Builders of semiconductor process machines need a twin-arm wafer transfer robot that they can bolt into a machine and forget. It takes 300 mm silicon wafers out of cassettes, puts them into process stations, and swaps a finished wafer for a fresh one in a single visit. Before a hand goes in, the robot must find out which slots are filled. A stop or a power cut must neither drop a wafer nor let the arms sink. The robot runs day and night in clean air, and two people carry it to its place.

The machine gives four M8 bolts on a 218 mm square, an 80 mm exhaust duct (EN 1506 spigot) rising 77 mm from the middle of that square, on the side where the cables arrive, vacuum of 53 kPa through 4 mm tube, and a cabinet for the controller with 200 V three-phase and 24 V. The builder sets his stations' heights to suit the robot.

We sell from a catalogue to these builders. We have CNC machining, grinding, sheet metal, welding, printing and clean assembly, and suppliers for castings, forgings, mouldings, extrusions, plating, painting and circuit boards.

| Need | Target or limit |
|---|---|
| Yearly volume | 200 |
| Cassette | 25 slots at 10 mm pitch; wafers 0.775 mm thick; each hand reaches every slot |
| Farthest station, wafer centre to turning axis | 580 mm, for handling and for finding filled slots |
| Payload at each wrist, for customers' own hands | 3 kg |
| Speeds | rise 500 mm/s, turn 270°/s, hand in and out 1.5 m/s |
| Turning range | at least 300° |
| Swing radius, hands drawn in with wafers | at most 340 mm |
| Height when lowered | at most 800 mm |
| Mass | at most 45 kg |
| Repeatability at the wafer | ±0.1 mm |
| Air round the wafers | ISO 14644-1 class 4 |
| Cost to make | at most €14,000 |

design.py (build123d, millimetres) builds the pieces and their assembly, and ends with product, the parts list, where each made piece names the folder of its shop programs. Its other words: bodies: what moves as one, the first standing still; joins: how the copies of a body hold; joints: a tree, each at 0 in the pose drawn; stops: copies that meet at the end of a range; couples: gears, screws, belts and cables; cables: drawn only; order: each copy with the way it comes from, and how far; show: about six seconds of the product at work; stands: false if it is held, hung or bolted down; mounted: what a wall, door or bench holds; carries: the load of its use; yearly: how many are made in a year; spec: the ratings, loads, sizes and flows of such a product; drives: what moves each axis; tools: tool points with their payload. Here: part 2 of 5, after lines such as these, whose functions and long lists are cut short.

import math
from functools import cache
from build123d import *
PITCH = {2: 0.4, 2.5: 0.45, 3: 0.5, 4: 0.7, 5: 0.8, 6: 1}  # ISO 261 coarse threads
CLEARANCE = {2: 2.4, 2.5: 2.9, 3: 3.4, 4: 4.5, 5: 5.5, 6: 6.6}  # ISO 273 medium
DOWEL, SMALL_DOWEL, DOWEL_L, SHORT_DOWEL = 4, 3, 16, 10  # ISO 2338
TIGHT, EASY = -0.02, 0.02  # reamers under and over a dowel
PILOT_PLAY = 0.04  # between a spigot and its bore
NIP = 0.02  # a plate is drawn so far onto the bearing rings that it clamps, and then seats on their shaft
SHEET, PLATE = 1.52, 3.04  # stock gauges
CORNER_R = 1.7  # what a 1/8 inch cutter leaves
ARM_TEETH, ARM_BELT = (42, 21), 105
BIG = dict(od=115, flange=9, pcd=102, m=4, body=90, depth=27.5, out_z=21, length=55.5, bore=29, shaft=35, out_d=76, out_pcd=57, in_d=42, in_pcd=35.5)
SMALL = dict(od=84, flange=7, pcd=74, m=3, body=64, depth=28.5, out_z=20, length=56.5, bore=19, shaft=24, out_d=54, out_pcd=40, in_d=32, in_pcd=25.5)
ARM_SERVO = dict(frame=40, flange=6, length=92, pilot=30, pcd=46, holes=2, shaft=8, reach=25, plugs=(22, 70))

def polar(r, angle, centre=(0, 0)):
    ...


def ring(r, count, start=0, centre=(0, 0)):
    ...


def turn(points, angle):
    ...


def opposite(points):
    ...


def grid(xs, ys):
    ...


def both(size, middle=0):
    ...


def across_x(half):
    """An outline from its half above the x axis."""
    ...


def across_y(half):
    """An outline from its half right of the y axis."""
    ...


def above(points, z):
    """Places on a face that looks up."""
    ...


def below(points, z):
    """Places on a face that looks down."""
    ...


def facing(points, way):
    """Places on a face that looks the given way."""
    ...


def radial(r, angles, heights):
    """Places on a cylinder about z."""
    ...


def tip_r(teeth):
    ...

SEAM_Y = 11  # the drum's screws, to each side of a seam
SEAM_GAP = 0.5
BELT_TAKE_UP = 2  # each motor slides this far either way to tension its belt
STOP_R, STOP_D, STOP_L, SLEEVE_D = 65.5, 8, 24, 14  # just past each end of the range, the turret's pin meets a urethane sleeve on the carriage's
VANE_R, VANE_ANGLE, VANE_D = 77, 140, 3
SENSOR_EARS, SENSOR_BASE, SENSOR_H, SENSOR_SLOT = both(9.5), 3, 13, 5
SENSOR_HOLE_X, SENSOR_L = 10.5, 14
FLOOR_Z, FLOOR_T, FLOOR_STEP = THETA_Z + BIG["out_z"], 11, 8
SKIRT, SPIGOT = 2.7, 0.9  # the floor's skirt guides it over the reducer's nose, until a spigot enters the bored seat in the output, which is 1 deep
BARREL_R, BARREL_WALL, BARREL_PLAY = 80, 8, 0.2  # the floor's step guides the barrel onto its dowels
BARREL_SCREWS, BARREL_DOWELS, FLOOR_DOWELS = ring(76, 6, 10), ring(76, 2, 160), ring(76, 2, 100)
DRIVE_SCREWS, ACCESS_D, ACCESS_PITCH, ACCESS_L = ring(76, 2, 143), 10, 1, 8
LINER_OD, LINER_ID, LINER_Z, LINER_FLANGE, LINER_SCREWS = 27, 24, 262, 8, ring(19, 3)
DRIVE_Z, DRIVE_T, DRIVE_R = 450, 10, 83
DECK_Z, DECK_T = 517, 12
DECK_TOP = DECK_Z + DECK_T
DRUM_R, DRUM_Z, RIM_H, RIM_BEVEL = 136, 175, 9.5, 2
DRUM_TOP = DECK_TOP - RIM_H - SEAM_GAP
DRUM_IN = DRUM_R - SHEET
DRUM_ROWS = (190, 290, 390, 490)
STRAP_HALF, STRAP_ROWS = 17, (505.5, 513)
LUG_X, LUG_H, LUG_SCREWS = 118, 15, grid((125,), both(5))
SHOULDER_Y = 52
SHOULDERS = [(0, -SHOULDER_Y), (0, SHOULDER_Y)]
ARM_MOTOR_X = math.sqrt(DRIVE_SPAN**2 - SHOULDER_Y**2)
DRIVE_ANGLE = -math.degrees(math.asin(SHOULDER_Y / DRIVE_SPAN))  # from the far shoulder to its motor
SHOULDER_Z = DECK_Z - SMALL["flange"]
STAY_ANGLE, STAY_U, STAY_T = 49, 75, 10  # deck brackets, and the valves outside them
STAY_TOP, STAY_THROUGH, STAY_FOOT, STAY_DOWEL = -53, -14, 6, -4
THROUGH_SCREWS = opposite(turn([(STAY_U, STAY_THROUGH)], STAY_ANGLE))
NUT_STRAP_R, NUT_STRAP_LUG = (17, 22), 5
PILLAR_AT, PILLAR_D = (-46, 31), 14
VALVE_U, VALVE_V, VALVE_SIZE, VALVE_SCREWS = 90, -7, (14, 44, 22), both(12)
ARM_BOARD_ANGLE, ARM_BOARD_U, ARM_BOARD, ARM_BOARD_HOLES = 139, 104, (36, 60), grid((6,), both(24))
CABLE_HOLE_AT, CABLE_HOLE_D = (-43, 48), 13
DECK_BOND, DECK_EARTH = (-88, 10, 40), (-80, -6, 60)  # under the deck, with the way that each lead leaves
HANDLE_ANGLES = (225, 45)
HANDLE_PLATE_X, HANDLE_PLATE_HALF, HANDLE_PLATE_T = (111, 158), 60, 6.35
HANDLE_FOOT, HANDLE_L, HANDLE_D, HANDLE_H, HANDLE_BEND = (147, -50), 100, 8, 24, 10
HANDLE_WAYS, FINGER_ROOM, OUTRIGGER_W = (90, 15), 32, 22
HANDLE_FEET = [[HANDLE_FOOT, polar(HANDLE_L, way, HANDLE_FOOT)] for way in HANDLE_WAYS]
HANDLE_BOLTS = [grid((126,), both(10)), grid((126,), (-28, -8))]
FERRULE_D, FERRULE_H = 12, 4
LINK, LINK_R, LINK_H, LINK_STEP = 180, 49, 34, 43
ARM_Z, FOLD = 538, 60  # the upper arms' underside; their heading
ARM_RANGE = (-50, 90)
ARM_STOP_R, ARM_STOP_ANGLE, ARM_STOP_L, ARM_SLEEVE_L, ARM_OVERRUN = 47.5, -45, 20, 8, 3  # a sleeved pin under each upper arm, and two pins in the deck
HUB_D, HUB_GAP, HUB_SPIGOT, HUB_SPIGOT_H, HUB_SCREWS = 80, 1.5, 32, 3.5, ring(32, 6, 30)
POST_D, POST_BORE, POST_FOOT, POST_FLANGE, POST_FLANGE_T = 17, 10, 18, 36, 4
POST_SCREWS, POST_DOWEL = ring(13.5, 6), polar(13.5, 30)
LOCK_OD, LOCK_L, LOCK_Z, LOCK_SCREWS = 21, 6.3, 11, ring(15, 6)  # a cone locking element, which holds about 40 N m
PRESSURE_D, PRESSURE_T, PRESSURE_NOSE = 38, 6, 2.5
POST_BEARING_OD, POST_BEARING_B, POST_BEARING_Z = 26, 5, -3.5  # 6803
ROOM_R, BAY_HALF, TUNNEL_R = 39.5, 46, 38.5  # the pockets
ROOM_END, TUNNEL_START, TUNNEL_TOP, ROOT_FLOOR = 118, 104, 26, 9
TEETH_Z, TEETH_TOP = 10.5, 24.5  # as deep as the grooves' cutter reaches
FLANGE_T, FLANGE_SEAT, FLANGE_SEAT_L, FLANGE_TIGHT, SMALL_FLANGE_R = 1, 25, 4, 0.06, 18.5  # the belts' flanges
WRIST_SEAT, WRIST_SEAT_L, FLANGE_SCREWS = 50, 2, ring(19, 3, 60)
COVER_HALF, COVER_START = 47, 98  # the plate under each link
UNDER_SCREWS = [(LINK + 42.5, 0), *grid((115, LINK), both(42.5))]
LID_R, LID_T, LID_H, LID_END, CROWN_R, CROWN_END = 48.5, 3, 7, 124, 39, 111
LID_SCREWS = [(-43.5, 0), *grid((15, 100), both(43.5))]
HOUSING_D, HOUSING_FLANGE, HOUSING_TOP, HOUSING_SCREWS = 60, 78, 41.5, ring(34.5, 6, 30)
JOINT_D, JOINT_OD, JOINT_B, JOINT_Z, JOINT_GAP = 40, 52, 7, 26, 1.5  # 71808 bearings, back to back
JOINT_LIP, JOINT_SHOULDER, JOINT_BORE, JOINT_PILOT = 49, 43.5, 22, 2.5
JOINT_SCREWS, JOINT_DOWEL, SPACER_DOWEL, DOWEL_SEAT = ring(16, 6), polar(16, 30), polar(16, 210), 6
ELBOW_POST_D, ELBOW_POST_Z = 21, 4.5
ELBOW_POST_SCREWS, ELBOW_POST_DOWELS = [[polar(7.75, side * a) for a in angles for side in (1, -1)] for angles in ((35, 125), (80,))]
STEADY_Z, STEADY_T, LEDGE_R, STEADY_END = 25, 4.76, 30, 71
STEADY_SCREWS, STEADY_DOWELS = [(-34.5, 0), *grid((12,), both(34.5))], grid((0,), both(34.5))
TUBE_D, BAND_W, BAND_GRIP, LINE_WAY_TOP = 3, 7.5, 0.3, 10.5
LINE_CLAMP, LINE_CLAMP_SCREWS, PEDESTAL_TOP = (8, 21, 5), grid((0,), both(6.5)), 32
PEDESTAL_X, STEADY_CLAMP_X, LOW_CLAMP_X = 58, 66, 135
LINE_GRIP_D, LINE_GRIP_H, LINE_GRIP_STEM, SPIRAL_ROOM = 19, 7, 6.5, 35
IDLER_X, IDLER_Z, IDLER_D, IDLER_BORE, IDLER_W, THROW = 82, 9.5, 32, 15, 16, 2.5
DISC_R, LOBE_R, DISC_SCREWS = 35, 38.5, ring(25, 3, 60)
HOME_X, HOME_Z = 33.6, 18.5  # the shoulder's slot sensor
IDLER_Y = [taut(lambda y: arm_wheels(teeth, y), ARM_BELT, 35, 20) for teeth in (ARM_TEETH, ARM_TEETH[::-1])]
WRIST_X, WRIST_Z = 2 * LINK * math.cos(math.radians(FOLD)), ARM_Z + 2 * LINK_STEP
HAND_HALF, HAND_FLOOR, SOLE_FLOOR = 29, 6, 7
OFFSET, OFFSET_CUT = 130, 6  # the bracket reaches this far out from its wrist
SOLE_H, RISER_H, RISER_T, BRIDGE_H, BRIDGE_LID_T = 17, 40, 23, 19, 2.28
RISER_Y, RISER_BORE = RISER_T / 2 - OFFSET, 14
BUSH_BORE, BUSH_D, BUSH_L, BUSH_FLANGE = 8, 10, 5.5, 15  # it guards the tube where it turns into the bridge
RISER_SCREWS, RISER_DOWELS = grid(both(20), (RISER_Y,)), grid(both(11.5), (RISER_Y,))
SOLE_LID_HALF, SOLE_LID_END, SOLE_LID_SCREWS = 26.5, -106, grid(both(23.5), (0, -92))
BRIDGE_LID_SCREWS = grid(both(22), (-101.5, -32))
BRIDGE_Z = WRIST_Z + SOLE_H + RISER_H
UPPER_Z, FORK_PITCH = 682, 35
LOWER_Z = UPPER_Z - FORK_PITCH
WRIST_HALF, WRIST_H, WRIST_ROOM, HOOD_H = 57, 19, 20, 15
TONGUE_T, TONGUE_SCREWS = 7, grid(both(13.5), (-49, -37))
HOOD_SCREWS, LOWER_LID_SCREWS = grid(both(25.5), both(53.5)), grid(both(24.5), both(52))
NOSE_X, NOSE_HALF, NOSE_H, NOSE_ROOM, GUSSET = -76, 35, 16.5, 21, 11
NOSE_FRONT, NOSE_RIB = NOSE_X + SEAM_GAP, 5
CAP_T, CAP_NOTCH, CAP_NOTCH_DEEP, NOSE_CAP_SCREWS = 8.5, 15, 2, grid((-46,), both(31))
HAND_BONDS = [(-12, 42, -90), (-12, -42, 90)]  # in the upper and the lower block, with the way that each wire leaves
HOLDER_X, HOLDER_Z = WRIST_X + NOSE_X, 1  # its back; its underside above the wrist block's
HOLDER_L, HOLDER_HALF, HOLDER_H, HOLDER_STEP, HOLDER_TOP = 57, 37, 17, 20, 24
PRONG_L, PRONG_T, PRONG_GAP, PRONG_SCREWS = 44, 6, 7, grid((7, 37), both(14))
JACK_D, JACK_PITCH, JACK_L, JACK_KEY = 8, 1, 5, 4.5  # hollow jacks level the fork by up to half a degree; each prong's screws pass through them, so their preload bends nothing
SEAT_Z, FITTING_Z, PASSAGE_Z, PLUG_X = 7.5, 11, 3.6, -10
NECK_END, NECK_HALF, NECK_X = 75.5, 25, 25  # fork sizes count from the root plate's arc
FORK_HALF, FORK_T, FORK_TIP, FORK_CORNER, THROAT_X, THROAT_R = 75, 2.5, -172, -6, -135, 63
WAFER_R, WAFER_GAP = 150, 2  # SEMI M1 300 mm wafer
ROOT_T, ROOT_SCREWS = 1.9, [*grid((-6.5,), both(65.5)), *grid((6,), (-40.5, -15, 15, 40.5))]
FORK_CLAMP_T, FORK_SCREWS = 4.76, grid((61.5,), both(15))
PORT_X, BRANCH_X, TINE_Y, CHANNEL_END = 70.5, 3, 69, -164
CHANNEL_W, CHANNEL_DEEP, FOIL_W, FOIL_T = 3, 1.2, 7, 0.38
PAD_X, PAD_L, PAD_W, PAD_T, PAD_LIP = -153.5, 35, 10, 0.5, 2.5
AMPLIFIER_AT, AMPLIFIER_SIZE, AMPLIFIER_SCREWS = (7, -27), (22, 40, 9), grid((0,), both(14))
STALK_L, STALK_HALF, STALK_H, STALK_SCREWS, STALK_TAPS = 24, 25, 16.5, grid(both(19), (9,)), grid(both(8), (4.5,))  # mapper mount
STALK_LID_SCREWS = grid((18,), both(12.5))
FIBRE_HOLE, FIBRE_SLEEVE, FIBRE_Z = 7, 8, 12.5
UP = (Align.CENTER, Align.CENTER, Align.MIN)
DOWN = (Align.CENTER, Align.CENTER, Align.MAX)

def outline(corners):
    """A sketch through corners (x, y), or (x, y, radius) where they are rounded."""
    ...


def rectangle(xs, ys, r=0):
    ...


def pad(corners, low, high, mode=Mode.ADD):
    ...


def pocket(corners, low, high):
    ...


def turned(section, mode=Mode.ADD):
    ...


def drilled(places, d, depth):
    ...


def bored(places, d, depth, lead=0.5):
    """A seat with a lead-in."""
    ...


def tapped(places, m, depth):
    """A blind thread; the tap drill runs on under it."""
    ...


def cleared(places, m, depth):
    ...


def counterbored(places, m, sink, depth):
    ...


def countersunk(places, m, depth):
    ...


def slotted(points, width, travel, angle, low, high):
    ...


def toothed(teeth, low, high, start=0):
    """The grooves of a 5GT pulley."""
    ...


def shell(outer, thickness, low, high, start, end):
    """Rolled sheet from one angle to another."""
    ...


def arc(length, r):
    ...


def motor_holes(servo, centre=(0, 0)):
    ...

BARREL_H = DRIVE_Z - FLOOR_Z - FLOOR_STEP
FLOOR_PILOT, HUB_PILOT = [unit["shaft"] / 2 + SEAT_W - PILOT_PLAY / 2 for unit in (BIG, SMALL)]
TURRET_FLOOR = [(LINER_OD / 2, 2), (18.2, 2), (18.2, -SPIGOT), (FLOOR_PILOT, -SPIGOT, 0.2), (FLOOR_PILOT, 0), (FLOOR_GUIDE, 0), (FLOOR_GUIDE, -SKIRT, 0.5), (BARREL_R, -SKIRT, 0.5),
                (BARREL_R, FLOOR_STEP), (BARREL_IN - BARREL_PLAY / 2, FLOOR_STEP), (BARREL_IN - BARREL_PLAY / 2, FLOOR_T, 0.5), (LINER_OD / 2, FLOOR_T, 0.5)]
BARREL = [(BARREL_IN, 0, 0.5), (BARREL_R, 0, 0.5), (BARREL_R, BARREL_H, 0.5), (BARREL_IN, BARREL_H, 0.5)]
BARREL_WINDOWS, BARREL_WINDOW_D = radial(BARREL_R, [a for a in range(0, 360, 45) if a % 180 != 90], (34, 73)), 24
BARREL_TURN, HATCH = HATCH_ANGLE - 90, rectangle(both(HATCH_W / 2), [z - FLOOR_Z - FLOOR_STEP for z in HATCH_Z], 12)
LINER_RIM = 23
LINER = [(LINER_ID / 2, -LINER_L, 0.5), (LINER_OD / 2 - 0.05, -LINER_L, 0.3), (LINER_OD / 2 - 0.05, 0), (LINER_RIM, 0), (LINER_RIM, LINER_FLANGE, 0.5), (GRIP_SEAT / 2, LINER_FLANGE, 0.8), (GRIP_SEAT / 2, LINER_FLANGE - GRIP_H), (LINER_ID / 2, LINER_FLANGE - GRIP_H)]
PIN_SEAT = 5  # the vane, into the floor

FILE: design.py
def make_turret_floor():
    with BuildPart() as floor:
        turned(TURRET_FLOOR)
        cleared(above(ring(BIG["out_pcd"] / 2, 12), FLOOR_T), 4, FLOOR_T)
        tapped(above(LINER_SCREWS, FLOOR_T), 3, 7.5)
        countersunk(below(BARREL_SCREWS, -SKIRT), 3, SKIRT + FLOOR_STEP)
        drilled(above(FLOOR_DOWELS, FLOOR_STEP), DOWEL + EASY, SKIRT + FLOOR_STEP)
        drilled(below([(-STOP_R, 0)], -SKIRT), STOP_D + TIGHT, SKIRT + FLOOR_T)
        drilled(below([polar(VANE_R, VANE_ANGLE)], -SKIRT), VANE_D + TIGHT, SKIRT + PIN_SEAT)
    return floor.part


def make_turret_barrel():  # its hatches look along y
    with BuildPart() as barrel:
        turned(BARREL)
        extrude(Plane.XZ * outline(HATCH), BARREL_R + 1, both=True, mode=Mode.SUBTRACT)
        drilled(BARREL_WINDOWS, BARREL_WINDOW_D, BARREL_WALL + 3)
        tapped(below(turn(BARREL_SCREWS, -BARREL_TURN), 0), 3, 10.5)
        tapped(above(turn(DRIVE_SCREWS + THROUGH_SCREWS, -BARREL_TURN), BARREL_H), 5, 18)
        drilled(above(turn(BARREL_DOWELS, -BARREL_TURN), BARREL_H) + below(turn(FLOOR_DOWELS, -BARREL_TURN), 0), DOWEL + TIGHT, DOWEL_L / 2)
    return barrel.part


def make_cable_liner():
    with BuildPart() as liner:
        turned(LINER)
        cleared(above(LINER_SCREWS, LINER_FLANGE), 3, LINER_FLANGE)
    return liner.part


def make_grip_plate():  # it squeezes the grip round the lines
    with BuildPart() as plate:
        Cylinder(LINER_RIM, SHEET, align=UP)
        drilled(above([(0, 0)], SHEET), LINER_ID - 2, SHEET)
        cleared(above(LINER_SCREWS, SHEET), 3, SHEET)
    return plate.part


STAY_FOOT_SCREWS = opposite(turn([(STAY_U, STAY_FOOT)], STAY_ANGLE) + [PILLAR_AT])
STAY_TOP_SCREWS = opposite(turn([(STAY_U, STAY_TOP)], STAY_ANGLE) + [PILLAR_AT])
ARM_MOTOR_SCREWS = opposite(motor_holes(ARM_SERVO, (ARM_MOTOR_X, 0)))
STAY_H, STAY_SINK = DECK_Z - DRIVE_Z - DRIVE_T, 5.4
STAY_DOWELS = opposite(turn([(STAY_U, STAY_DOWEL)], STAY_ANGLE))  # one above the other at each bracket, they keep the reducers in line with the posts
POST_HOLES, POST_DOWELS = [opposite([(x, y + SHOULDER_Y) for x, y in points]) for points in (POST_SCREWS, [POST_DOWEL])]


def make_drive_plate():
    with BuildPart() as plate:
        Cylinder(DRIVE_R, DRIVE_T, align=UP)
        slotted(opposite([(ARM_MOTOR_X, 0)]), 34, BELT_TAKE_UP, DRIVE_ANGLE, 0, DRIVE_T)
        slotted(ARM_MOTOR_SCREWS, CLEARANCE[4], BELT_TAKE_UP, DRIVE_ANGLE, 0, DRIVE_T)
        bored(below(SHOULDERS, 0), POST_FOOT, DRIVE_T)
        drilled(below(POST_HOLES, 0), 4, DRIVE_T)
        drilled(below(POST_DOWELS, 0), DOWEL + TIGHT, DRIVE_T)
        drilled(above(opposite([CABLE_HOLE_AT]), DRIVE_T), CABLE_HOLE_D, DRIVE_T)
        cleared(above(DRIVE_SCREWS + THROUGH_SCREWS, DRIVE_T), 5, DRIVE_T)
        drilled(above(BARREL_DOWELS + STAY_DOWELS, DRIVE_T), DOWEL + EASY, DRIVE_T)
        counterbored(below(STAY_FOOT_SCREWS, 0), 5, STAY_SINK, DRIVE_T)
    return plate.part


def make_nut_strap():  # it lies on the drive plate round an arm motor's pulley, and takes the two screws that come up through the motor's flange
    with BuildPart() as strap:
        with BuildSketch():
            Circle(NUT_STRAP_R[1])
            Circle(NUT_STRAP_R[0], mode=Mode.SUBTRACT)
            Polygon(*[polar(2 * NUT_STRAP_R[1], a) for a in (-135, -45, 45)], align=None, mode=Mode.INTERSECT)
            with Locations(*motor_holes(ARM_SERVO)):
                Circle(NUT_STRAP_LUG)
        extrude(amount=PLATE)
        drilled(above(motor_holes(ARM_SERVO), PLATE), 4, PLATE)
    return strap.part


def make_deck_bracket():  # it flares above the top ring
    with BuildPart() as bracket:
        pad([(-22, 0), (14, 0), (14, 30), (2, 42, 8), (2, STAY_H), (-60, STAY_H), (-60, 39), (-22, 27, 8)], -STAY_T / 2, STAY_T / 2)
        tapped(facing([(STAY_FOOT, 0, 0)], (0, -1, 0)) + facing([(STAY_TOP, STAY_H, 0)], (0, 1, 0)), 5, 13)
        cleared(facing([(STAY_THROUGH, STAY_H, 0)], (0, 1, 0)), 5, STAY_H)
        drilled(facing([(STAY_DOWEL, 0, 0)], (0, -1, 0)) + facing([(STAY_DOWEL, STAY_H, 0)], (0, 1, 0)), DOWEL + TIGHT, DOWEL_L / 2)
    return bracket.part


PILLAR = [(0, 0), (PILLAR_D / 2, 0, 0.5), (PILLAR_D / 2, STAY_H, 0.5), (0, STAY_H)]


def make_deck_pillar():
    with BuildPart() as pillar:
        turned(PILLAR)
        tapped(below([(0, 0)], 0) + above([(0, 0)], STAY_H), 5, 13)
    return pillar.part


VALVE_HOLES = opposite(turn([(VALVE_U, VALVE_V + v) for v in VALVE_SCREWS], STAY_ANGLE))
STANDOFF_HOLES = opposite(turn([(u + ARM_BOARD_U, v) for u, v in ARM_BOARD_HOLES], ARM_BOARD_ANGLE))
REDUCER_HOLES = [p for shoulder in SHOULDERS for p in ring(SMALL["pcd"] / 2, 12, 0, shoulder)]
HANDLE_HOLES = [p for bolts, angle in zip(HANDLE_BOLTS, HANDLE_ANGLES) for p in turn(bolts, angle)]
DECK_EARTHS = [*opposite([DECK_BOND[:2]]), *turn([DECK_EARTH[:2]], 180)]
STOP_CONTACT = math.degrees(2 * math.asin((SLEEVE_D + STOP_D) / 4 / ARM_STOP_R))
STOP_TURNS = (ARM_RANGE[0] - ARM_OVERRUN - STOP_CONTACT, ARM_RANGE[1] + ARM_OVERRUN + STOP_CONTACT)
DECK_STOPS = [polar(ARM_STOP_R, way * (FOLD + a) + ARM_STOP_ANGLE, shoulder) for shoulder, way in zip(SHOULDERS, (-1, 1)) for a in STOP_TURNS]
DECK_SINK = 4
DECK = [(0, 0), (DRUM_IN, 0), (DRUM_IN, DECK_T - RIM_H), (DRUM_R, DECK_T - RIM_H), (DRUM_R, DECK_T, RIM_BEVEL), (0, DECK_T)]


def make_deck():  # the drum's top edge lies in the step under its rim
    with BuildPart() as deck:
        turned(DECK)
        bored(below(SHOULDERS, 0), SMALL["body"], DECK_T)
        tapped(below(REDUCER_HOLES + STANDOFF_HOLES, 0), 3, 7)
        tapped(below(DECK_EARTHS, 0), 4, 8)
        drilled(below(STAY_DOWELS, 0), DOWEL + EASY, DOWEL_L / 2 + 0.5)
        drilled(above(DECK_STOPS, DECK_T), STOP_D + TIGHT, DECK_T)
        counterbored(above(STAY_TOP_SCREWS + THROUGH_SCREWS, DECK_T), 5, STAY_SINK, DECK_T)
        drilled(above(DRIVE_SCREWS, DECK_T), ACCESS_D, DECK_T)
        counterbored(above(VALVE_HOLES + opposite(LUG_SCREWS), DECK_T), 3, DECK_SINK, DECK_T)
        drilled(above(HANDLE_HOLES, DECK_T), 5, DECK_T)
    return deck.part


DRUM_SEAM = arc(SEAM_Y, DRUM_R)
DRUM_ENDS = (arc(SEAM_GAP, DRUM_R), 180 - arc(SEAM_GAP, DRUM_R))
STRAP_IN = DRUM_IN - PLATE


def make_drum_half():
    with BuildPart() as drum:
        shell(DRUM_R, SHEET, 0, DRUM_TOP - DRUM_Z, *DRUM_ENDS)
        cleared(radial(DRUM_R + 1, (DRUM_SEAM, 180 - DRUM_SEAM), [z - DRUM_Z for z in DRUM_ROWS]), 3, 4)
    return drum.part


def make_seam_strap():
    with BuildPart() as strap:
        shell(DRUM_IN, PLATE, 0, DECK_Z - DRUM_Z, *both(arc(STRAP_HALF, DRUM_IN)))
        drilled(radial(DRUM_IN, both(DRUM_SEAM), [z - DRUM_Z for z in DRUM_ROWS]), 3, PLATE + 1)
        countersunk(radial(DRUM_IN, (0,), [z - DRUM_Z for z in STRAP_ROWS]), 3, PLATE + 1)
    return strap.part


def make_drum_lug():  # it hangs from z = 0
    with BuildPart() as lug:
        pad(rectangle((LUG_X, DRUM_R), both(12)), -LUG_H, 0)
        Cylinder(STRAP_IN, LUG_H, align=DOWN, mode=Mode.INTERSECT)
        tapped(above(LUG_SCREWS, 0), 3, 9.5)
        tapped(radial(STRAP_IN, (0,), [z - DECK_Z for z in STRAP_ROWS]), 3, 8.5)
    return lug.part


def handle_plate(corners, k):
    with BuildPart() as plate:
        pad(corners, 0, HANDLE_PLATE_T)
        countersunk(above(HANDLE_BOLTS[k], HANDLE_PLATE_T), 5, HANDLE_PLATE_T)
        countersunk(below(HANDLE_FEET[k], 0), 4, HANDLE_PLATE_T)
    return plate.part


def make_near_handle_plate():
    return handle_plate(rectangle(HANDLE_PLATE_X, both(HANDLE_PLATE_HALF), 6), 0)


def make_far_handle_plate():  # an outrigger carries the handle's second foot
    (inner, outer), way, half = HANDLE_PLATE_X, HANDLE_WAYS[1], OUTRIGGER_W / 2

    def beside(along, aside, r):
        return (*polar(aside, way + 90, polar(along, way, HANDLE_FOOT)), r)

    outrigger = [beside(half, FINGER_ROOM, 8), beside(HANDLE_L - half, FINGER_ROOM, 8), beside(HANDLE_L - half, -half, 6), beside(HANDLE_L + half, -half, 6), beside(HANDLE_L + half, FINGER_ROOM + OUTRIGGER_W, 20)]
    return handle_plate([(inner, -HANDLE_PLATE_HALF, 6), (outer, -HANDLE_PLATE_HALF, 6), (outer, HANDLE_FOOT[1] + 8, 6), *outrigger, (inner, 10, 6)], 1)


HANDLE_THREAD = 7


def make_near_handle():  # from its first foot along +x; the far handle is the same piece
    with BuildPart() as bar:
        with BuildLine(Plane.XZ):
            FilletPolyline((0, 0), (0, HANDLE_H), (HANDLE_L, HANDLE_H), (HANDLE_L, 0), radius=HANDLE_BEND)
        with BuildSketch():
            Circle(HANDLE_D / 2)
        sweep()
        tapped(below(grid((0, HANDLE_L), (0,)), 0), 4, HANDLE_THREAD)
    return bar.part


FERRULE_BORE = HANDLE_D + 0.1  # fixed with retaining compound
FERRULE = [(FERRULE_BORE / 2, 0), (FERRULE_D / 2, 0), (FERRULE_D / 2, FERRULE_H, 1), (FERRULE_BORE / 2, FERRULE_H, 0.3)]


def make_handle_ferrule():
    with BuildPart() as ferrule:
        turned(FERRULE)
    return ferrule.part


# ---------------------------------------------------------------- arms
HUB_SEAT = SHOULDER_Z + SMALL["out_z"] - ARM_Z  # the reducer's output face
HUB_RIM = DECK_TOP + HUB_GAP - ARM_Z
HUB_SINK, ROOT_SINK = 4, 4
SHOULDER_HUB = [(11.5, HUB_SEAT + 2), (12.7, HUB_SEAT + 2), (12.7, HUB_SEAT - SPIGOT), (HUB_PILOT, HUB_SEAT - SPIGOT, 0.2), (HUB_PILOT, HUB_SEAT), (SMALL["out_d"] / 2, HUB_SEAT), (SMALL["out_d"] / 2, HUB_RIM), (HUB_D / 2, HUB_RIM, 0.5), (HUB_D / 2, 0, 0.5),
                ((HUB_SPIGOT - PILOT_PLAY) / 2, 0), ((HUB_SPIGOT - PILOT_PLAY) / 2, HUB_SPIGOT_H, 0.5), (POST_BEARING_OD / 2, HUB_SPIGOT_H, 0.5), (POST_BEARING_OD / 2, POST_BEARING_Z), (11.5, POST_BEARING_Z)]


def make_shoulder_hub():
    with BuildPart() as hub:
        turned(SHOULDER_HUB)
        counterbored(above(ring(SMALL["out_pcd"] / 2, 12), 0), 3, HUB_SINK, -HUB_SEAT)
        drilled(above(HUB_SCREWS, 0), 4, -HUB_RIM)
    return hub.part


POST_LOW = DRIVE_Z - ARM_Z
PULLEY_LOW = POST_BEARING_Z + POST_BEARING_B
SHOULDER_POST = [(POST_BORE / 2, POST_LOW - POST_FLANGE_T, 0.8), (POST_FLANGE / 2, POST_LOW - POST_FLANGE_T, 0.5), (POST_FLANGE / 2, POST_LOW, 0.3), ((POST_FOOT - PILOT_PLAY) / 2, POST_LOW), ((POST_FOOT - PILOT_PLAY) / 2, POST_LOW + DRIVE_T), (8.7, POST_LOW + DRIVE_T + 1), (8.7, -6),
                 (POST_D / 2 + 0.005, -5), (POST_D / 2 + 0.005, PULLEY_LOW), (POST_D / 2 - 0.01, PULLEY_LOW + 0.2), (POST_D / 2 - 0.01, TEETH_TOP, 0.5), (POST_BORE / 2, TEETH_TOP, 0.8)]


def make_shoulder_post():  # bolted and dowelled under the drive plate, it holds the shoulder pulley still and carries the lines
    with BuildPart() as post:
        turned(SHOULDER_POST)
        cleared(below(POST_SCREWS, POST_LOW - POST_FLANGE_T), 4, POST_FLANGE_T)
        drilled(below([POST_DOWEL], POST_LOW - POST_FLANGE_T), DOWEL + EASY, POST_FLANGE_T)
    return post.part


BIG_TIP, SMALL_TIP = tip_r(ARM_TEETH[0]), tip_r(ARM_TEETH[1])
FLANGE_Z, PRESSURE_Z = TEETH_Z - FLANGE_T, LOCK_Z + LOCK_L
PRESSURE_TOP, PULLEY_WELL = PRESSURE_Z + PRESSURE_NOSE + PRESSURE_T, PRESSURE_Z + PRESSURE_NOSE - 0.8
SHOULDER_PULLEY = [(POST_D / 2, PULLEY_LOW, 0.3), (9.8, PULLEY_LOW), (9.8, PULLEY_LOW + 1), (12, PULLEY_LOW + 1, 0.3), (12, FLANGE_Z), (DISC_R, FLANGE_Z), (DISC_R, TEETH_Z), (BIG_TIP, TEETH_Z), (BIG_TIP, TEETH_TOP, 0.3),
                   (PRESSURE_D / 2 + 0.5, TEETH_TOP, 0.3), (PRESSURE_D / 2 + 0.5, PULLEY_WELL), (LOCK_OD / 2, PULLEY_WELL, 0.3), (LOCK_OD / 2, LOCK_Z), (POST_D / 2, LOCK_Z)]
PRESSURE_RING = [(POST_D / 2 + 0.1, PRESSURE_Z), (LOCK_OD / 2 - 0.1, PRESSURE_Z, 0.3), (LOCK_OD / 2 - 0.1, PRESSURE_Z + PRESSURE_NOSE), (PRESSURE_D / 2, PRESSURE_Z + PRESSURE_NOSE, 0.3), (PRESSURE_D / 2, PRESSURE_TOP), (POST_D / 2 + 0.1, PRESSURE_TOP)]

def make_shoulder_pulley():  # it is turned on the post until the fork runs straight, and then locked
    with BuildPart() as pulley:
        turned(SHOULDER_PULLEY)
        toothed(ARM_TEETH[0], TEETH_Z, TEETH_TOP)
        tapped(above(DISC_SCREWS, TEETH_TOP), 3, 6)
        drilled(above(LOCK_SCREWS, PULLEY_WELL), 4, PULLEY_WELL - PULLEY_LOW)
    return pulley.part


def make_pressure_ring():  # it drives the locking element's cones together
    with BuildPart() as pressure_ring:
        turned(PRESSURE_RING)
        cleared(above(LOCK_SCREWS, PRESSURE_TOP), 4, PRESSURE_T)
    return pressure_ring.part


def make_home_disc():  # the belt's upper flange, with a lobe for the slot sensor
    with BuildPart() as disc:
        with BuildSketch():
            Circle(LOBE_R)
            Polygon((0, 0), polar(2 * LOBE_R, -15), polar(2 * LOBE_R, 15), align=None, mode=Mode.INTERSECT)
            Circle(DISC_R)
            Circle(PRESSURE_D / 2 + 0.5, mode=Mode.SUBTRACT)
        extrude(amount=SHEET)
        cleared(above(DISC_SCREWS, SHEET), 3, SHEET)
    return disc.part


def under_plate(play=0):
    half = COVER_HALF + play
    return across_x([(LINK + half, half, half), (COVER_START - play, half, 7 + play)])


BAY = [(IDLER_X - 24, ROOM_R), (IDLER_X - 17, BAY_HALF, 8), (IDLER_X + 8, BAY_HALF, 8), (IDLER_X + 15.5, TUNNEL_R), (ROOM_END, TUNNEL_R, 7)]
ROOM = across_x([(-ROOM_R, ROOM_R, ROOM_R), *BAY])
LEDGED_ROOM = across_x([(-LEDGE_R, LEDGE_R, LEDGE_R), (18, LEDGE_R), (24, ROOM_R, 7), *BAY])


def link(room):
    """The housing of upper arm and forearm: open above at the root and below at the tip."""
    with BuildPart() as body:
        pad(rectangle((-LINK_R, LINK + LINK_R), both(LINK_R), LINK_R), 0, LINK_H)
        pocket(room, ROOT_FLOOR, LINK_H)
        pocket(across_x([(LINK + TUNNEL_R, TUNNEL_R, TUNNEL_R), (TUNNEL_START, TUNNEL_R, 7)]), 0, TUNNEL_TOP)
        pocket(under_plate(0.15), 0, PLATE)
        bored(above([(LINK, 0)], LINK_H), HOUSING_D, LINK_H - TUNNEL_TOP)
        drilled(above([(LINK + x, y) for x, y in HOUSING_SCREWS], LINK_H), 3, LINK_H - TUNNEL_TOP)
        tapped(above(LID_SCREWS, LINK_H) + below(UNDER_SCREWS, PLATE), 3, 6.5)
    return body.part


HOME_SCREWS = grid((HOME_X + SENSOR_HOLE_X,), SENSOR_EARS)
IDLER_SCREWS = [grid((IDLER_X - THROW,), both(y)) for y in IDLER_Y]
ARM_STOP_AT = polar(ARM_STOP_R, ARM_STOP_ANGLE)


def clamp_screws(x):
    return [(x + u, v) for u, v in LINE_CLAMP_SCREWS]


def make_upper_arm():
    front, back = both(LINE_CLAMP[0] / 2, PEDESTAL_X)
    with BuildPart() as arm:
        add(link(ROOM))
        pad(across_x([(back, 9.5, 2), (PEDESTAL_X, 9.5, 7), (50, 13.5, 2), (39, 13.5, 2)]), ROOT_FLOOR, HOME_Z)  # seat of the slot sensor
        pad(rectangle((front, back), both(9.5), 2), HOME_Z, PEDESTAL_TOP)  # for a line clamp
        tapped(above(HOME_SCREWS, HOME_Z), 3, 6.5)
        tapped(above(clamp_screws(PEDESTAL_X), PEDESTAL_TOP), 2.5, 5)
        bored(below([(0, 0)], 0), HUB_SPIGOT, ROOT_FLOOR)
        counterbored(above(HUB_SCREWS, ROOT_FLOOR), 4, ROOT_SINK, ROOT_FLOOR)
        drilled(below(IDLER_SCREWS[0], 0), 5, ROOT_FLOOR)
        drilled(below([ARM_STOP_AT], 0), STOP_D + TIGHT, ROOT_FLOOR)
    return arm.part


def joint_seat(floor, y=0, pin=JOINT_DOWEL):
    """The pilot, the dowel's hole and the cable way where a piece is screwed to an elbow or wrist shaft."""
    bored(below([(0, y)], 0), JOINT_D + PILOT_PLAY, JOINT_PILOT, 0.3)
    drilled(above([(pin[0], y + pin[1])], floor), DOWEL + EASY, floor)
    drilled(above([(0, y)], floor), JOINT_BORE, floor)


def make_forearm():
    with BuildPart() as arm:
        add(link(LEDGED_ROOM))
        pocket(ROOM, STEADY_Z, LINK_H)
        tapped(above(STEADY_SCREWS, STEADY_Z), 3, 7)
        drilled(above(STEADY_DOWELS, STEADY_Z), SMALL_DOWEL + TIGHT, DOWEL_SEAT)
        joint_seat(ROOT_FLOOR)
        counterbored(above(JOINT_SCREWS, ROOT_FLOOR), 4, ROOT_SINK, ROOT_FLOOR)
        drilled(below(IDLER_SCREWS[1], 0), 5, ROOT_FLOOR)
    return arm.part


def make_post_steady():  # it takes the belt's pull off the elbow post, and is the floor of the lines' clock spring
    r = ROOM_R - 0.5
    with BuildPart() as steady:
        pad(across_x([(STEADY_END, 11, 2), (54, 11, 7), (26, r, 10), (-r, r, r)]), 0, STEADY_T)
        bored(below([(0, 0)], 0), POST_BEARING_OD, STEADY_T)
        drilled(below(STEADY_DOWELS, 0), SMALL_DOWEL + EASY, STEADY_T)
        countersunk(above(STEADY_SCREWS, STEADY_T), 3, STEADY_T)
        drilled(above(clamp_screws(STEADY_CLAMP_X), STEADY_T), 2.5, STEADY_T)
    return steady.part


def make_line_clamp():  # it squeezes the band by a tenth
    long, _, high = LINE_CLAMP
    with BuildPart() as clamp:
        Box(*LINE_CLAMP, align=UP)
        Box(long, BAND_W, TUBE_D - BAND_GRIP, align=UP, mode=Mode.SUBTRACT)
        countersunk(above(LINE_CLAMP_SCREWS, high), 2.5, high)
    return clamp.part


def make_line_grip():  # its stem is pressed into the elbow post; the band is pinched in its slit, and turns there from upright to level along +x
    stem, half, mouth = (POST_BORE + FLANGE_TIGHT) / 2, (TUBE_D - BAND_GRIP) / 2, LINE_GRIP_D / 2
    with BuildPart() as grip:
        Cylinder(mouth, LINE_GRIP_H, align=UP)
        Cylinder(stem, LINE_GRIP_STEM, align=DOWN)
        pocket(across_x([(mouth + 1, half + 2), (mouth - 1.5, half, 3), (-stem - 0.5, half, half)]), -LINE_GRIP_STEM, LINE_GRIP_H)
    return grip.part


def make_link_lid():
    with BuildPart() as lid:
        pad(across_x([(-CROWN_R, CROWN_R, CROWN_R), (CROWN_END, CROWN_R, 12)]), 0, LID_H)
        chamfer(lid.edges().group_by(Axis.Z)[-1], LID_H - LID_T)
        pad(across_x([(-LID_R, LID_R, LID_R), (LID_END, LID_R, 3)]), 0, LID_T)
        pocket(across_x([(-SPIRAL_ROOM, SPIRAL_ROOM, SPIRAL_ROOM), (CROWN_END - 6, SPIRAL_ROOM, 8)]), 0, LID_H - 2.5)  # room for the lines
        countersunk(above(LID_SCREWS, LID_T), 3, LID_T)
    return lid.part


def make_wrist_cover():
    with BuildPart() as cover:
        pad(under_plate(), 0, PLATE)
        countersunk(below(UNDER_SCREWS, 0), 3, PLATE)
        drilled(above(clamp_screws(LOW_CLAMP_X), PLATE), 2.5, PLATE)
    return cover.part


def make_elbow_anchor():  # the cover under the elbow, with a pedestal for the post
    top = FLANGE_Z - 0.7
    with BuildPart() as anchor:
        add(make_wrist_cover())
        with Locations((LINK, 0)):
            Cylinder(14, top, align=UP)
        drilled(above([(LINK, 0)], top), ELBOW_POST_D + PILOT_PLAY, top - ELBOW_POST_Z)
        slotted([(LINK - 10, 0)], BAND_W, 10, 0, PLATE, top)
        countersunk(below([(LINK + x, y) for x, y in ELBOW_POST_SCREWS], 0), 3, top)
        drilled(below([(LINK + x, y) for x, y in ELBOW_POST_DOWELS], 0), SMALL_DOWEL + TIGHT, top)
    return anchor.part


JOINT_RINGS = (JOINT_Z, JOINT_Z + JOINT_B + JOINT_GAP)
JOINT_TOP, HOUSING_SINK, RING_BORE = JOINT_RINGS[1] + JOINT_B, 3.3, JOINT_D / 2 + 0.025
BEARING_HOUSING = [(JOINT_OD / 2, JOINT_Z, 0.5), ((HOUSING_D - PILOT_PLAY) / 2, JOINT_Z, 0.5), ((HOUSING_D - PILOT_PLAY) / 2, LINK_H), (HOUSING_FLANGE / 2, LINK_H), (HOUSING_FLANGE / 2, HOUSING_TOP, 0.5),
                   (JOINT_OD / 2, HOUSING_TOP, 0.5), (JOINT_OD / 2, JOINT_RINGS[1]), (JOINT_LIP / 2, JOINT_RINGS[1]), (JOINT_LIP / 2, JOINT_Z + JOINT_B), (JOINT_OD / 2, JOINT_Z + JOINT_B)]
JOINT_SPACER = [(RING_BORE, JOINT_Z + JOINT_B), (JOINT_SHOULDER / 2, JOINT_Z + JOINT_B), (JOINT_SHOULDER / 2, JOINT_RINGS[1]), (RING_BORE, JOINT_RINGS[1])]
JOINT_COLLAR = [(RING_BORE, JOINT_TOP, 0.3), (JOINT_SHOULDER / 2, JOINT_TOP), (JOINT_SHOULDER / 2, HOUSING_TOP + 0.5), (29, HOUSING_TOP + 0.5), (29, LINK_STEP), (RING_BORE, LINK_STEP)]


def make_bearing_housing():  # its flange is bolted hard to the link, and the outer rings bear on the shoulder between them
    with BuildPart() as housing:
        turned(BEARING_HOUSING)
        counterbored(above(HOUSING_SCREWS, HOUSING_TOP), 3, HOUSING_SINK, HOUSING_TOP - LINK_H)
    return housing.part


def make_joint_spacer():  # between the inner rings; it is lapped to the housing's shoulder, which keeps the pair's own preload
    with BuildPart() as spacer:
        turned(JOINT_SPACER)
    return spacer.part


def make_joint_collar():  # it clamps the inner rings and is lapped to suit their width; its rim is a gap seal
    with BuildPart() as collar:
        turned(JOINT_COLLAR)
    return collar.part


SHAFT_TOP = LINK_STEP + JOINT_PILOT - NIP
SHAFT_END = [(JOINT_SHOULDER / 2, JOINT_Z), (JOINT_D / 2, JOINT_Z), (JOINT_D / 2, SHAFT_TOP, 0.3), (JOINT_BORE / 2, SHAFT_TOP, 0.5)]


def flange_seat(d, deep):
    return [(JOINT_BORE / 2, TEETH_Z + deep), (d / 2, TEETH_Z + deep), (d / 2, TEETH_Z, 0.3)]


ELBOW_SHAFT = [(SMALL_TIP, TEETH_Z, 0.3), (SMALL_TIP, TEETH_TOP), (JOINT_SHOULDER / 2, TEETH_TOP), *SHAFT_END, *flange_seat(FLANGE_SEAT, FLANGE_SEAT_L + 0.5)]
WRIST_SHAFT = [(BIG_TIP, TEETH_Z, 0.3), (BIG_TIP, TEETH_TOP), (DISC_R, TEETH_TOP), (DISC_R, TEETH_TOP + FLANGE_T), (JOINT_SHOULDER / 2, TEETH_TOP + FLANGE_T), *SHAFT_END, *flange_seat(WRIST_SEAT, WRIST_SEAT_L)]
SHAFT_PHASES = [180 / teeth for teeth in ARM_TEETH]  # a belt of an odd count has a land opposite its first pulley's groove


def joint_shaft(section, k):
    with BuildPart() as shaft:
        turned(section)
        toothed(ARM_TEETH[k], TEETH_Z, TEETH_TOP, SHAFT_PHASES[k])
        tapped(above(JOINT_SCREWS, SHAFT_TOP), 4, 10)
        drilled(above([JOINT_DOWEL], SHAFT_TOP), DOWEL + TIGHT, DOWEL_SEAT)
    return shaft.part


def make_elbow_shaft():
    return joint_shaft(ELBOW_SHAFT, 1)


def make_wrist_shaft():
    with BuildPart() as shaft:
        add(joint_shaft(WRIST_SHAFT, 0))
        tapped(below(FLANGE_SCREWS, TEETH_Z + WRIST_SEAT_L), 3, 6.5)
    return shaft.part


def flange_section(outer, spigot, high):
    return [(JOINT_BORE / 2, FLANGE_Z), (outer, FLANGE_Z), (outer, TEETH_Z, 0.3), (spigot / 2, TEETH_Z), (spigot / 2, TEETH_Z + high, 0.3), (JOINT_BORE / 2, TEETH_Z + high, 0.3)]


ELBOW_FLANGE, WRIST_FLANGE = flange_section(SMALL_FLANGE_R, FLANGE_SEAT + FLANGE_TIGHT, FLANGE_SEAT_L), flange_section(DISC_R, WRIST_SEAT - PILOT_PLAY, WRIST_SEAT_L)


def make_elbow_flange():  # pressed into its shaft, it keeps the belt from walking down
    with BuildPart() as flange:
        turned(ELBOW_FLANGE)
    return flange.part


def make_wrist_flange():  # it is screwed on once the belt has been slid onto the teeth from below
    with BuildPart() as flange:
        turned(WRIST_FLANGE)
        countersunk(below(FLANGE_SCREWS, FLANGE_Z), 3, FLANGE_T + WRIST_SEAT_L)
    return flange.part


POST_TEETH = (LINK_STEP + TEETH_Z, LINK_STEP + TEETH_TOP)
POST_SHOULDER, POST_TOP = LINK_STEP + STEADY_Z, LINK_STEP + STEADY_Z + POST_BEARING_B
ELBOW_POST = [(POST_BORE / 2, ELBOW_POST_Z, 0.5), (ELBOW_POST_D / 2, ELBOW_POST_Z, 0.3), (ELBOW_POST_D / 2, POST_TEETH[0] - FLANGE_T), (SMALL_FLANGE_R, POST_TEETH[0] - FLANGE_T), (SMALL_FLANGE_R, POST_TEETH[0]), (SMALL_TIP, POST_TEETH[0]), (SMALL_TIP, POST_TEETH[1], 0.3),
              (9.8, POST_TEETH[1]), (9.8, POST_SHOULDER), (POST_D / 2 + 0.005, POST_SHOULDER), (POST_D / 2 + 0.005, POST_TOP, 0.3), (POST_BORE / 2, POST_TOP, 1.5)]


def make_elbow_post():  # it holds the forearm's first pulley still against the upper arm
    with BuildPart() as post:
        turned(ELBOW_POST)
        toothed(ARM_TEETH[1], *POST_TEETH, start=180)
        pocket(rectangle((-ELBOW_POST_D, 0), both(BAND_W / 2)), ELBOW_POST_Z, LINE_WAY_TOP)
        tapped(below(ELBOW_POST_SCREWS, ELBOW_POST_Z), 3, 12.5)
        drilled(below(ELBOW_POST_DOWELS, ELBOW_POST_Z), SMALL_DOWEL + TIGHT, DOWEL_SEAT)
    return post.part


ECCENTRIC_TOP, ECCENTRIC_PIN = IDLER_Z + IDLER_W + 0.7, (4.8, 0)
ECCENTRIC = [(0, ROOT_FLOOR), (9.5, ROOT_FLOOR), (9.5, IDLER_Z, 0.3), (IDLER_BORE / 2 + 0.005, IDLER_Z), (IDLER_BORE / 2 + 0.005, ECCENTRIC_TOP, 0.5), (0, ECCENTRIC_TOP)]


def make_idler_eccentric():  # about the idler's axis; a pin spanner turns it about its screw, which then clamps it
    with BuildPart() as eccentric:
        turned(ECCENTRIC)
        drilled(above([(-THROW, 0)], ECCENTRIC_TOP), 5.1, ECCENTRIC_TOP - ROOT_FLOOR)
        drilled(above([ECCENTRIC_PIN], ECCENTRIC_TOP), 3, 5)
    return eccentric.part


# ---------------------------------------------------------------- hands
BRACKET_END = [(HAND_HALF - OFFSET_CUT, -OFFSET), (HAND_HALF, OFFSET_CUT - OFFSET)]
BRIDGE_END = SHOULDER_Y - WRIST_HALF
RISER_SINK, BRIDGE_SINK = 6, 8


def sole_lid(play=0):
    half = SOLE_LID_HALF + play
    return across_y([(half, SOLE_LID_END - play, 5 + play), (half, half, half)])


def make_bracket_foot():  # about the near wrist
    with BuildPart() as sole:
        pad(across_y([*BRACKET_END, (HAND_HALF, HAND_HALF, HAND_HALF)]), 0, SOLE_H)
        pocket(sole_lid(0.15), SOLE_H - SHEET, SOLE_H)
        pocket(across_y([(RISER_BORE / 2, RISER_Y - RISER_BORE / 2, RISER_BORE / 2), (RISER_BORE / 2, -100), (20.2, -100, 7), (20.2, 20.2, 20.2)]), SOLE_FLOOR, SOLE_H)
        joint_seat(SOLE_FLOOR)
        cleared(above(JOINT_SCREWS, SOLE_FLOOR), 4, SOLE_FLOOR)
        tapped(above(SOLE_LID_SCREWS, SOLE_H - SHEET), 2.5, 6)
        counterbored(below(RISER_SCREWS, 0), 5, RISER_SINK, SOLE_H)
        drilled(above(RISER_DOWELS, SOLE_H), DOWEL + EASY, DOWEL_L / 2 + 1)
    return sole.part


def make_foot_lid():
    with BuildPart() as lid:
        pad(sole_lid(), 0, SHEET)
        cleared(above(SOLE_LID_SCREWS, SHEET), 2.5, SHEET)
    return lid.part


def make_bracket_riser():
    with BuildPart() as riser:
        pad(across_y([*BRACKET_END, (HAND_HALF, RISER_T - OFFSET)]), 0, RISER_H)
        drilled(above([(0, RISER_Y)], RISER_H), RISER_BORE, RISER_H)
        tapped(below(RISER_SCREWS, 0) + above(RISER_SCREWS, RISER_H), 5, 11)
        drilled(below(RISER_DOWELS, 0) + above(RISER_DOWELS, RISER_H), DOWEL + TIGHT, DOWEL_L / 2)
    return riser.part


TONGUE_Z = UPPER_Z + HAND_FLOOR - BRIDGE_Z


def make_bracket_bridge():
    half = RISER_BORE / 2
    with BuildPart() as bridge:
        pad(across_y([*BRACKET_END, (HAND_HALF, BRIDGE_END)]), 0, BRIDGE_H)
        pad(across_y([(HAND_HALF, BRIDGE_END - 1), (HAND_HALF, BRIDGE_END), (WRIST_ROOM - 0.05, BRIDGE_END, CORNER_R), (WRIST_ROOM - 0.05, 21, 3)]), TONGUE_Z, TONGUE_Z + TONGUE_T)
        pocket(across_y([(half, RISER_Y - half, half), (half, -108), (17, -108, 7), (17, -14, 7)]), 4, BRIDGE_H)
        pocket(rectangle(both(half), (-20, 22)), TONGUE_Z + 2.5, BRIDGE_H)
        drilled(below([(0, RISER_Y)], 0), BUSH_D, 4)
        drilled(below([(0, RISER_Y)], 0), BUSH_FLANGE + 0.5, 1)
        counterbored(above(RISER_SCREWS, BRIDGE_H), 5, BRIDGE_SINK, BRIDGE_H)
        drilled(below(RISER_DOWELS, 0), DOWEL + EASY, DOWEL_L / 2 + 1)
        cleared(above([(x, y + SHOULDER_Y) for x, y in TONGUE_SCREWS], BRIDGE_H), 4, BRIDGE_H)
        tapped(above(BRIDGE_LID_SCREWS, BRIDGE_H), 3, 7.5)
    return bridge.part


def make_bridge_lid():
    with BuildPart() as lid:
        pad(across_y([(HAND_HALF - 6, 1 - OFFSET), (HAND_HALF - 1, 6 - OFFSET), (HAND_HALF - 1, BRIDGE_END - 0.3)]), 0, BRIDGE_LID_T)
        countersunk(above(BRIDGE_LID_SCREWS, BRIDGE_LID_T), 3, BRIDGE_LID_T)
    return lid.part


NOSE = across_x([(-HAND_HALF, NOSE_HALF + GUSSET), (-HAND_HALF - GUSSET, NOSE_HALF, 5), (NOSE_FRONT + NOSE_RIB, NOSE_HALF, CORNER_R), (NOSE_FRONT + NOSE_RIB, HOLDER_HALF), (NOSE_FRONT, HOLDER_HALF)])
NOSE_ROOM_CORNERS = across_x([(-WRIST_ROOM, NOSE_ROOM), (NOSE_FRONT + 1, NOSE_ROOM), (NOSE_FRONT - 1, NOSE_ROOM + 2)])
PRONG_HOLES = [(x + NOSE_X, y) for x, y in PRONG_SCREWS]


def nose_holes(bond):
    drilled(above([*PRONG_HOLES, bond[:2]], HAND_FLOOR), 4, HAND_FLOOR)
    tapped(above(NOSE_CAP_SCREWS, NOSE_H), 3, 6.5)


def make_upper_wrist_block():
    with BuildPart() as block:
        pad(rectangle(both(HAND_HALF), both(WRIST_HALF)), 0, WRIST_H)
        pad(NOSE, 0, NOSE_H)
        pocket([*across_y([(WRIST_ROOM, 1.5 - WRIST_HALF), (WRIST_ROOM + 2.5, -WRIST_HALF - 1)])[::-1], (WRIST_ROOM, 50, 7), (-WRIST_ROOM, 50, 7), *NOSE_ROOM_CORNERS], HAND_FLOOR, WRIST_H)
        nose_holes(HAND_BONDS[0])
        drilled(above(TONGUE_SCREWS, HAND_FLOOR), 4, HAND_FLOOR)
        tapped(above(HOOD_SCREWS, WRIST_H), 2.5, 6.5)
    return block.part


HOOD_SINK = 4


def make_wrist_hood():
    with BuildPart() as hood:
        pad(rectangle(both(HAND_HALF), both(WRIST_HALF)), 0, HOOD_H)
        chamfer(hood.edges().group_by(Axis.Z)[-1], 0.5)
        pocket(rectangle(both(HAND_HALF - 4), both(WRIST_HALF - 4), 12), 0, HOOD_H - 2.5)
        counterbored(above(HOOD_SCREWS, HOOD_H), 2.5, HOOD_SINK, HOOD_H)
    return hood.part


LOWER_OUTLINE = across_y([(HAND_HALF, -WRIST_HALF), (HAND_HALF, SHOULDER_Y + HAND_HALF, HAND_HALF)])
FAR_SCREWS = [(x, y + SHOULDER_Y) for x, y in JOINT_SCREWS]
AMPLIFIER_HOLES = [(x + AMPLIFIER_AT[0], y + AMPLIFIER_AT[1]) for x, y in AMPLIFIER_SCREWS]


def make_lower_wrist_block():
    rear = SHOULDER_Y + WRIST_ROOM
    with BuildPart() as block:
        pad(LOWER_OUTLINE, 0, WRIST_H)
        pad(NOSE, 0, NOSE_H)
        pocket([(WRIST_ROOM, -52, 7), (WRIST_ROOM, rear, WRIST_ROOM), (-WRIST_ROOM, rear, WRIST_ROOM), *NOSE_ROOM_CORNERS, (-WRIST_ROOM, -52, 7)], HAND_FLOOR, WRIST_H)
        nose_holes(HAND_BONDS[1])
        joint_seat(HAND_FLOOR, SHOULDER_Y, SPACER_DOWEL)
        cleared(above(FAR_SCREWS, HAND_FLOOR), 4, HAND_FLOOR)
        drilled(above(AMPLIFIER_HOLES, HAND_FLOOR), 3, HAND_FLOOR)
        tapped(above(LOWER_LID_SCREWS, WRIST_H), 2.5, 6)
        drilled(facing([(HAND_HALF, y, z) for y, z in STALK_SCREWS], (1, 0, 0)), 4, 10)
        drilled(facing([(HAND_HALF, 0, FIBRE_Z)], (1, 0, 0)), FIBRE_HOLE, 10)
    return block.part


def make_lower_lid():
    with BuildPart() as lid:
        pad(LOWER_OUTLINE, 0, SHEET)
        cleared(above(LOWER_LID_SCREWS, SHEET), 2.5, SHEET)
    return lid.part


SPACER_H = LOWER_Z - WRIST_Z
WRIST_SPACER = [(JOINT_BORE / 2, JOINT_PILOT), ((JOINT_D + PILOT_PLAY) / 2, JOINT_PILOT), ((JOINT_D + PILOT_PLAY) / 2, 0, 0.3), (HAND_HALF, 0, 0.5), (HAND_HALF, SPACER_H), (JOINT_D / 2, SPACER_H), (JOINT_D / 2, SPACER_H + JOINT_PILOT, 0.3), (JOINT_BORE / 2, SPACER_H + JOINT_PILOT, 0.5)]


def make_wrist_spacer():
    with BuildPart() as spacer:
        turned(WRIST_SPACER)
        cleared(above(JOINT_SCREWS, SPACER_H + JOINT_PILOT), 4, SPACER_H)
        drilled(below([JOINT_DOWEL], JOINT_PILOT), DOWEL + EASY, SHORT_DOWEL / 2 + 1)
        drilled(above([SPACER_DOWEL], SPACER_H + JOINT_PILOT), DOWEL + TIGHT, DOWEL_SEAT)
    return spacer.part


NOSE_CAP_SINK = 3.3


def make_nose_cap():
    with BuildPart() as cap:
        pad(rectangle((NOSE_FRONT, -HAND_HALF - 0.2), both(HOLDER_HALF)), 0, CAP_T)
        for side in (1, -1):
            inner, outer = side * (NOSE_HALF - CAP_NOTCH), side * (HOLDER_HALF + 1)
            pocket([(NOSE_X, inner), (NOSE_X + CAP_NOTCH, inner, 8), (NOSE_X + CAP_NOTCH, outer), (NOSE_X, outer)], CAP_T - CAP_NOTCH_DEEP, CAP_T)
        pocket(rectangle((NOSE_X - 1, -HAND_HALF + 1), both(NOSE_ROOM - 2)), 0, CAP_T - 3)  # over the fitting
        counterbored(above(NOSE_CAP_SCREWS, CAP_T), 3, NOSE_CAP_SINK, CAP_T)
    return cap.part


PRONG_Z = HAND_FLOOR - HOLDER_Z
GLAND_D, GLAND_DEEP = 6.2, 0.8  # for a 4 x 1 O-ring
PASSAGES, PASSAGE_THREAD = ((5, FITTING_Z, 2 - PLUG_X), (5, PASSAGE_Z, 3.5 + HOLDER_X - PORT_X)), 6.5  # thread, height and length
PLUG_THREAD, PLUG_DEEP = 8, 19.8


def make_fork_holder():  # its back lies on x = 0
    port = (PORT_X - HOLDER_X, 0)
    with BuildPart() as holder:
        pad(across_x([(0, HOLDER_HALF), (5 - HOLDER_L, HOLDER_HALF), (-HOLDER_L, HOLDER_HALF - 5)]), 0, HOLDER_H)
        pad(rectangle((-HOLDER_STEP, 0), both(HOLDER_HALF)), HOLDER_H, HOLDER_TOP)
        pocket(across_x([(NECK_END - HOLDER_X, NECK_HALF + 0.1, 3.5), (-HOLDER_L - 1, NECK_HALF + 0.1)]), SEAT_Z, HOLDER_H)
        pad(across_x([(0, PRONG_GAP, CORNER_R), (PRONG_L, PRONG_GAP), (PRONG_L, NOSE_ROOM - 0.05), (0, NOSE_ROOM - 0.05, CORNER_R), (0, HOLDER_HALF), (-1, HOLDER_HALF)]), PRONG_Z, PRONG_Z + PRONG_T)
        drilled(above(PRONG_SCREWS, HOLDER_H), JACK_D, HOLDER_H)
        drilled(above([(x - HOLDER_X, y) for x, y in FORK_SCREWS], SEAT_Z), 4, SEAT_Z)
        # the vacuum's way: from the fitting down under the top plug, forward, and up through the O-ring; both plugs are set in thread sealant
        for m, z, length in PASSAGES:
            drilled(facing([(0, 0, z)], (1, 0, 0)), m, PASSAGE_THREAD)
            drilled(facing([(0, 0, z)], (1, 0, 0)), m - PITCH[m], length)
        countersunk(above([(PLUG_X, 0)], HOLDER_TOP), 3, 1)
        drilled(above([(PLUG_X, 0)], HOLDER_TOP), 3, PLUG_THREAD)
        drilled(above([(PLUG_X, 0)], HOLDER_TOP), 3 - PITCH[3], PLUG_DEEP)
        drilled(above([port], SEAT_Z), GLAND_D, GLAND_DEEP)
        drilled(above([port], SEAT_Z), 2.6, SEAT_Z - PASSAGE_Z)
    return holder.part


FORK_ROOT = [(NECK_END - 0.1, NECK_HALF, 4), (NECK_X, NECK_HALF, 15), (FORK_CORNER, FORK_HALF, 3)]
WAFER_X = -WAFER_R - WAFER_GAP


def vacuum_way(width):
    """The outline of the branching channel, or of its cover."""
    h = width / 2
    outer, inner = BRANCH_X + h * math.sqrt(2), BRANCH_X - h * math.sqrt(2)
    return across_x([(PORT_X + h, h, h), (outer - h, h), (outer - TINE_Y - h, TINE_Y + h, 3 + h), (CHANNEL_END - h, TINE_Y + h, h), (CHANNEL_END - h, TINE_Y - h, h), (inner - TINE_Y + h, TINE_Y - h), (inner, 0)])


BLADE = across_x([*FORK_ROOT, (FORK_TIP, FORK_HALF, 6), (FORK_TIP, THROAT_R, 6), (THROAT_X + THROAT_R, THROAT_R, THROAT_R)])


def make_fork_blade():  # hard anodised; its seat and the lands of its pads are left bare, so that static drains to the holder
    with BuildPart() as blade:
        pad(BLADE, 0, FORK_T)
        pocket(vacuum_way(FOIL_W + 0.2), FORK_T - FOIL_T, FORK_T)
        pocket(vacuum_way(CHANNEL_W), FORK_T - CHANNEL_DEEP, FORK_T)
        drilled(above([(PORT_X, 0)], FORK_T), 2.6, FORK_T)
        drilled(above(ROOT_SCREWS, FORK_T), 2, FORK_T)
        cleared(above(FORK_SCREWS, FORK_T), 4, FORK_T)
    return blade.part


def make_channel_cover():
    with BuildPart() as cover:
        pad(vacuum_way(FOIL_W), 0, FOIL_T)
        drilled(above(grid(both(7, PAD_X), both(TINE_Y)), FOIL_T), 2.2, FOIL_T)
    return cover.part


def make_vacuum_pad():  # carbon-filled, static-dissipative FKM, set in conductive adhesive
    with BuildPart() as lip:
        with BuildSketch():
            SlotOverall(PAD_L, PAD_W)
            SlotOverall(PAD_L - 2 * PAD_LIP, PAD_W - 2 * PAD_LIP, mode=Mode.SUBTRACT)
        extrude(amount=PAD_T)
    return lip.part


def make_root_plate():
    with BuildPart() as plate:
        pad(across_x([*FORK_ROOT, (-40, FORK_HALF)]), 0, ROOT_T)
        drilled(above([(WAFER_X, 0)], ROOT_T), 2 * (WAFER_R + WAFER_GAP), ROOT_T)
        countersunk(above(ROOT_SCREWS, ROOT_T), 2, ROOT_T)
        cleared(above(FORK_SCREWS, ROOT_T), 4, ROOT_T)
    return plate.part


def make_fork_clamp():
    with BuildPart() as clamp:
        pad(across_x([FORK_ROOT[0], (HOLDER_X - HOLDER_L, NECK_HALF)]), 0, FORK_CLAMP_T)
        countersunk(above(FORK_SCREWS, FORK_CLAMP_T), 4, FORK_CLAMP_T)
    return clamp.part


STALK_SINK, MAPPER_SEAT, MAPPER_SINK = 14, 8, 3


def make_mapper_mount():
    with BuildPart() as mount:
        pad(rectangle((0, STALK_L), both(STALK_HALF)), 0, STALK_H)
        counterbored(facing([(STALK_L, y, z) for y, z in STALK_SCREWS], (1, 0, 0)), 4, STALK_SINK, STALK_L)
        tapped(facing([(STALK_L, y, z) for y, z in STALK_TAPS], (1, 0, 0)), 3, 9.5)
        pocket(rectangle((-1, STALK_L + 1), both(FIBRE_SLEEVE / 2)), FIBRE_Z - FIBRE_SLEEVE / 2, STALK_H)
        tapped(above(STALK_LID_SCREWS, STALK_H), 2.5, 5.5)
    return mount.part

def make_mount_lid():
    with BuildPart() as lid:
        pad(rectangle((0.2, STALK_L - 0.2), both(STALK_HALF)), 0, SHEET)
        cleared(above(STALK_LID_SCREWS, SHEET), 2.5, SHEET)
    return lid.part
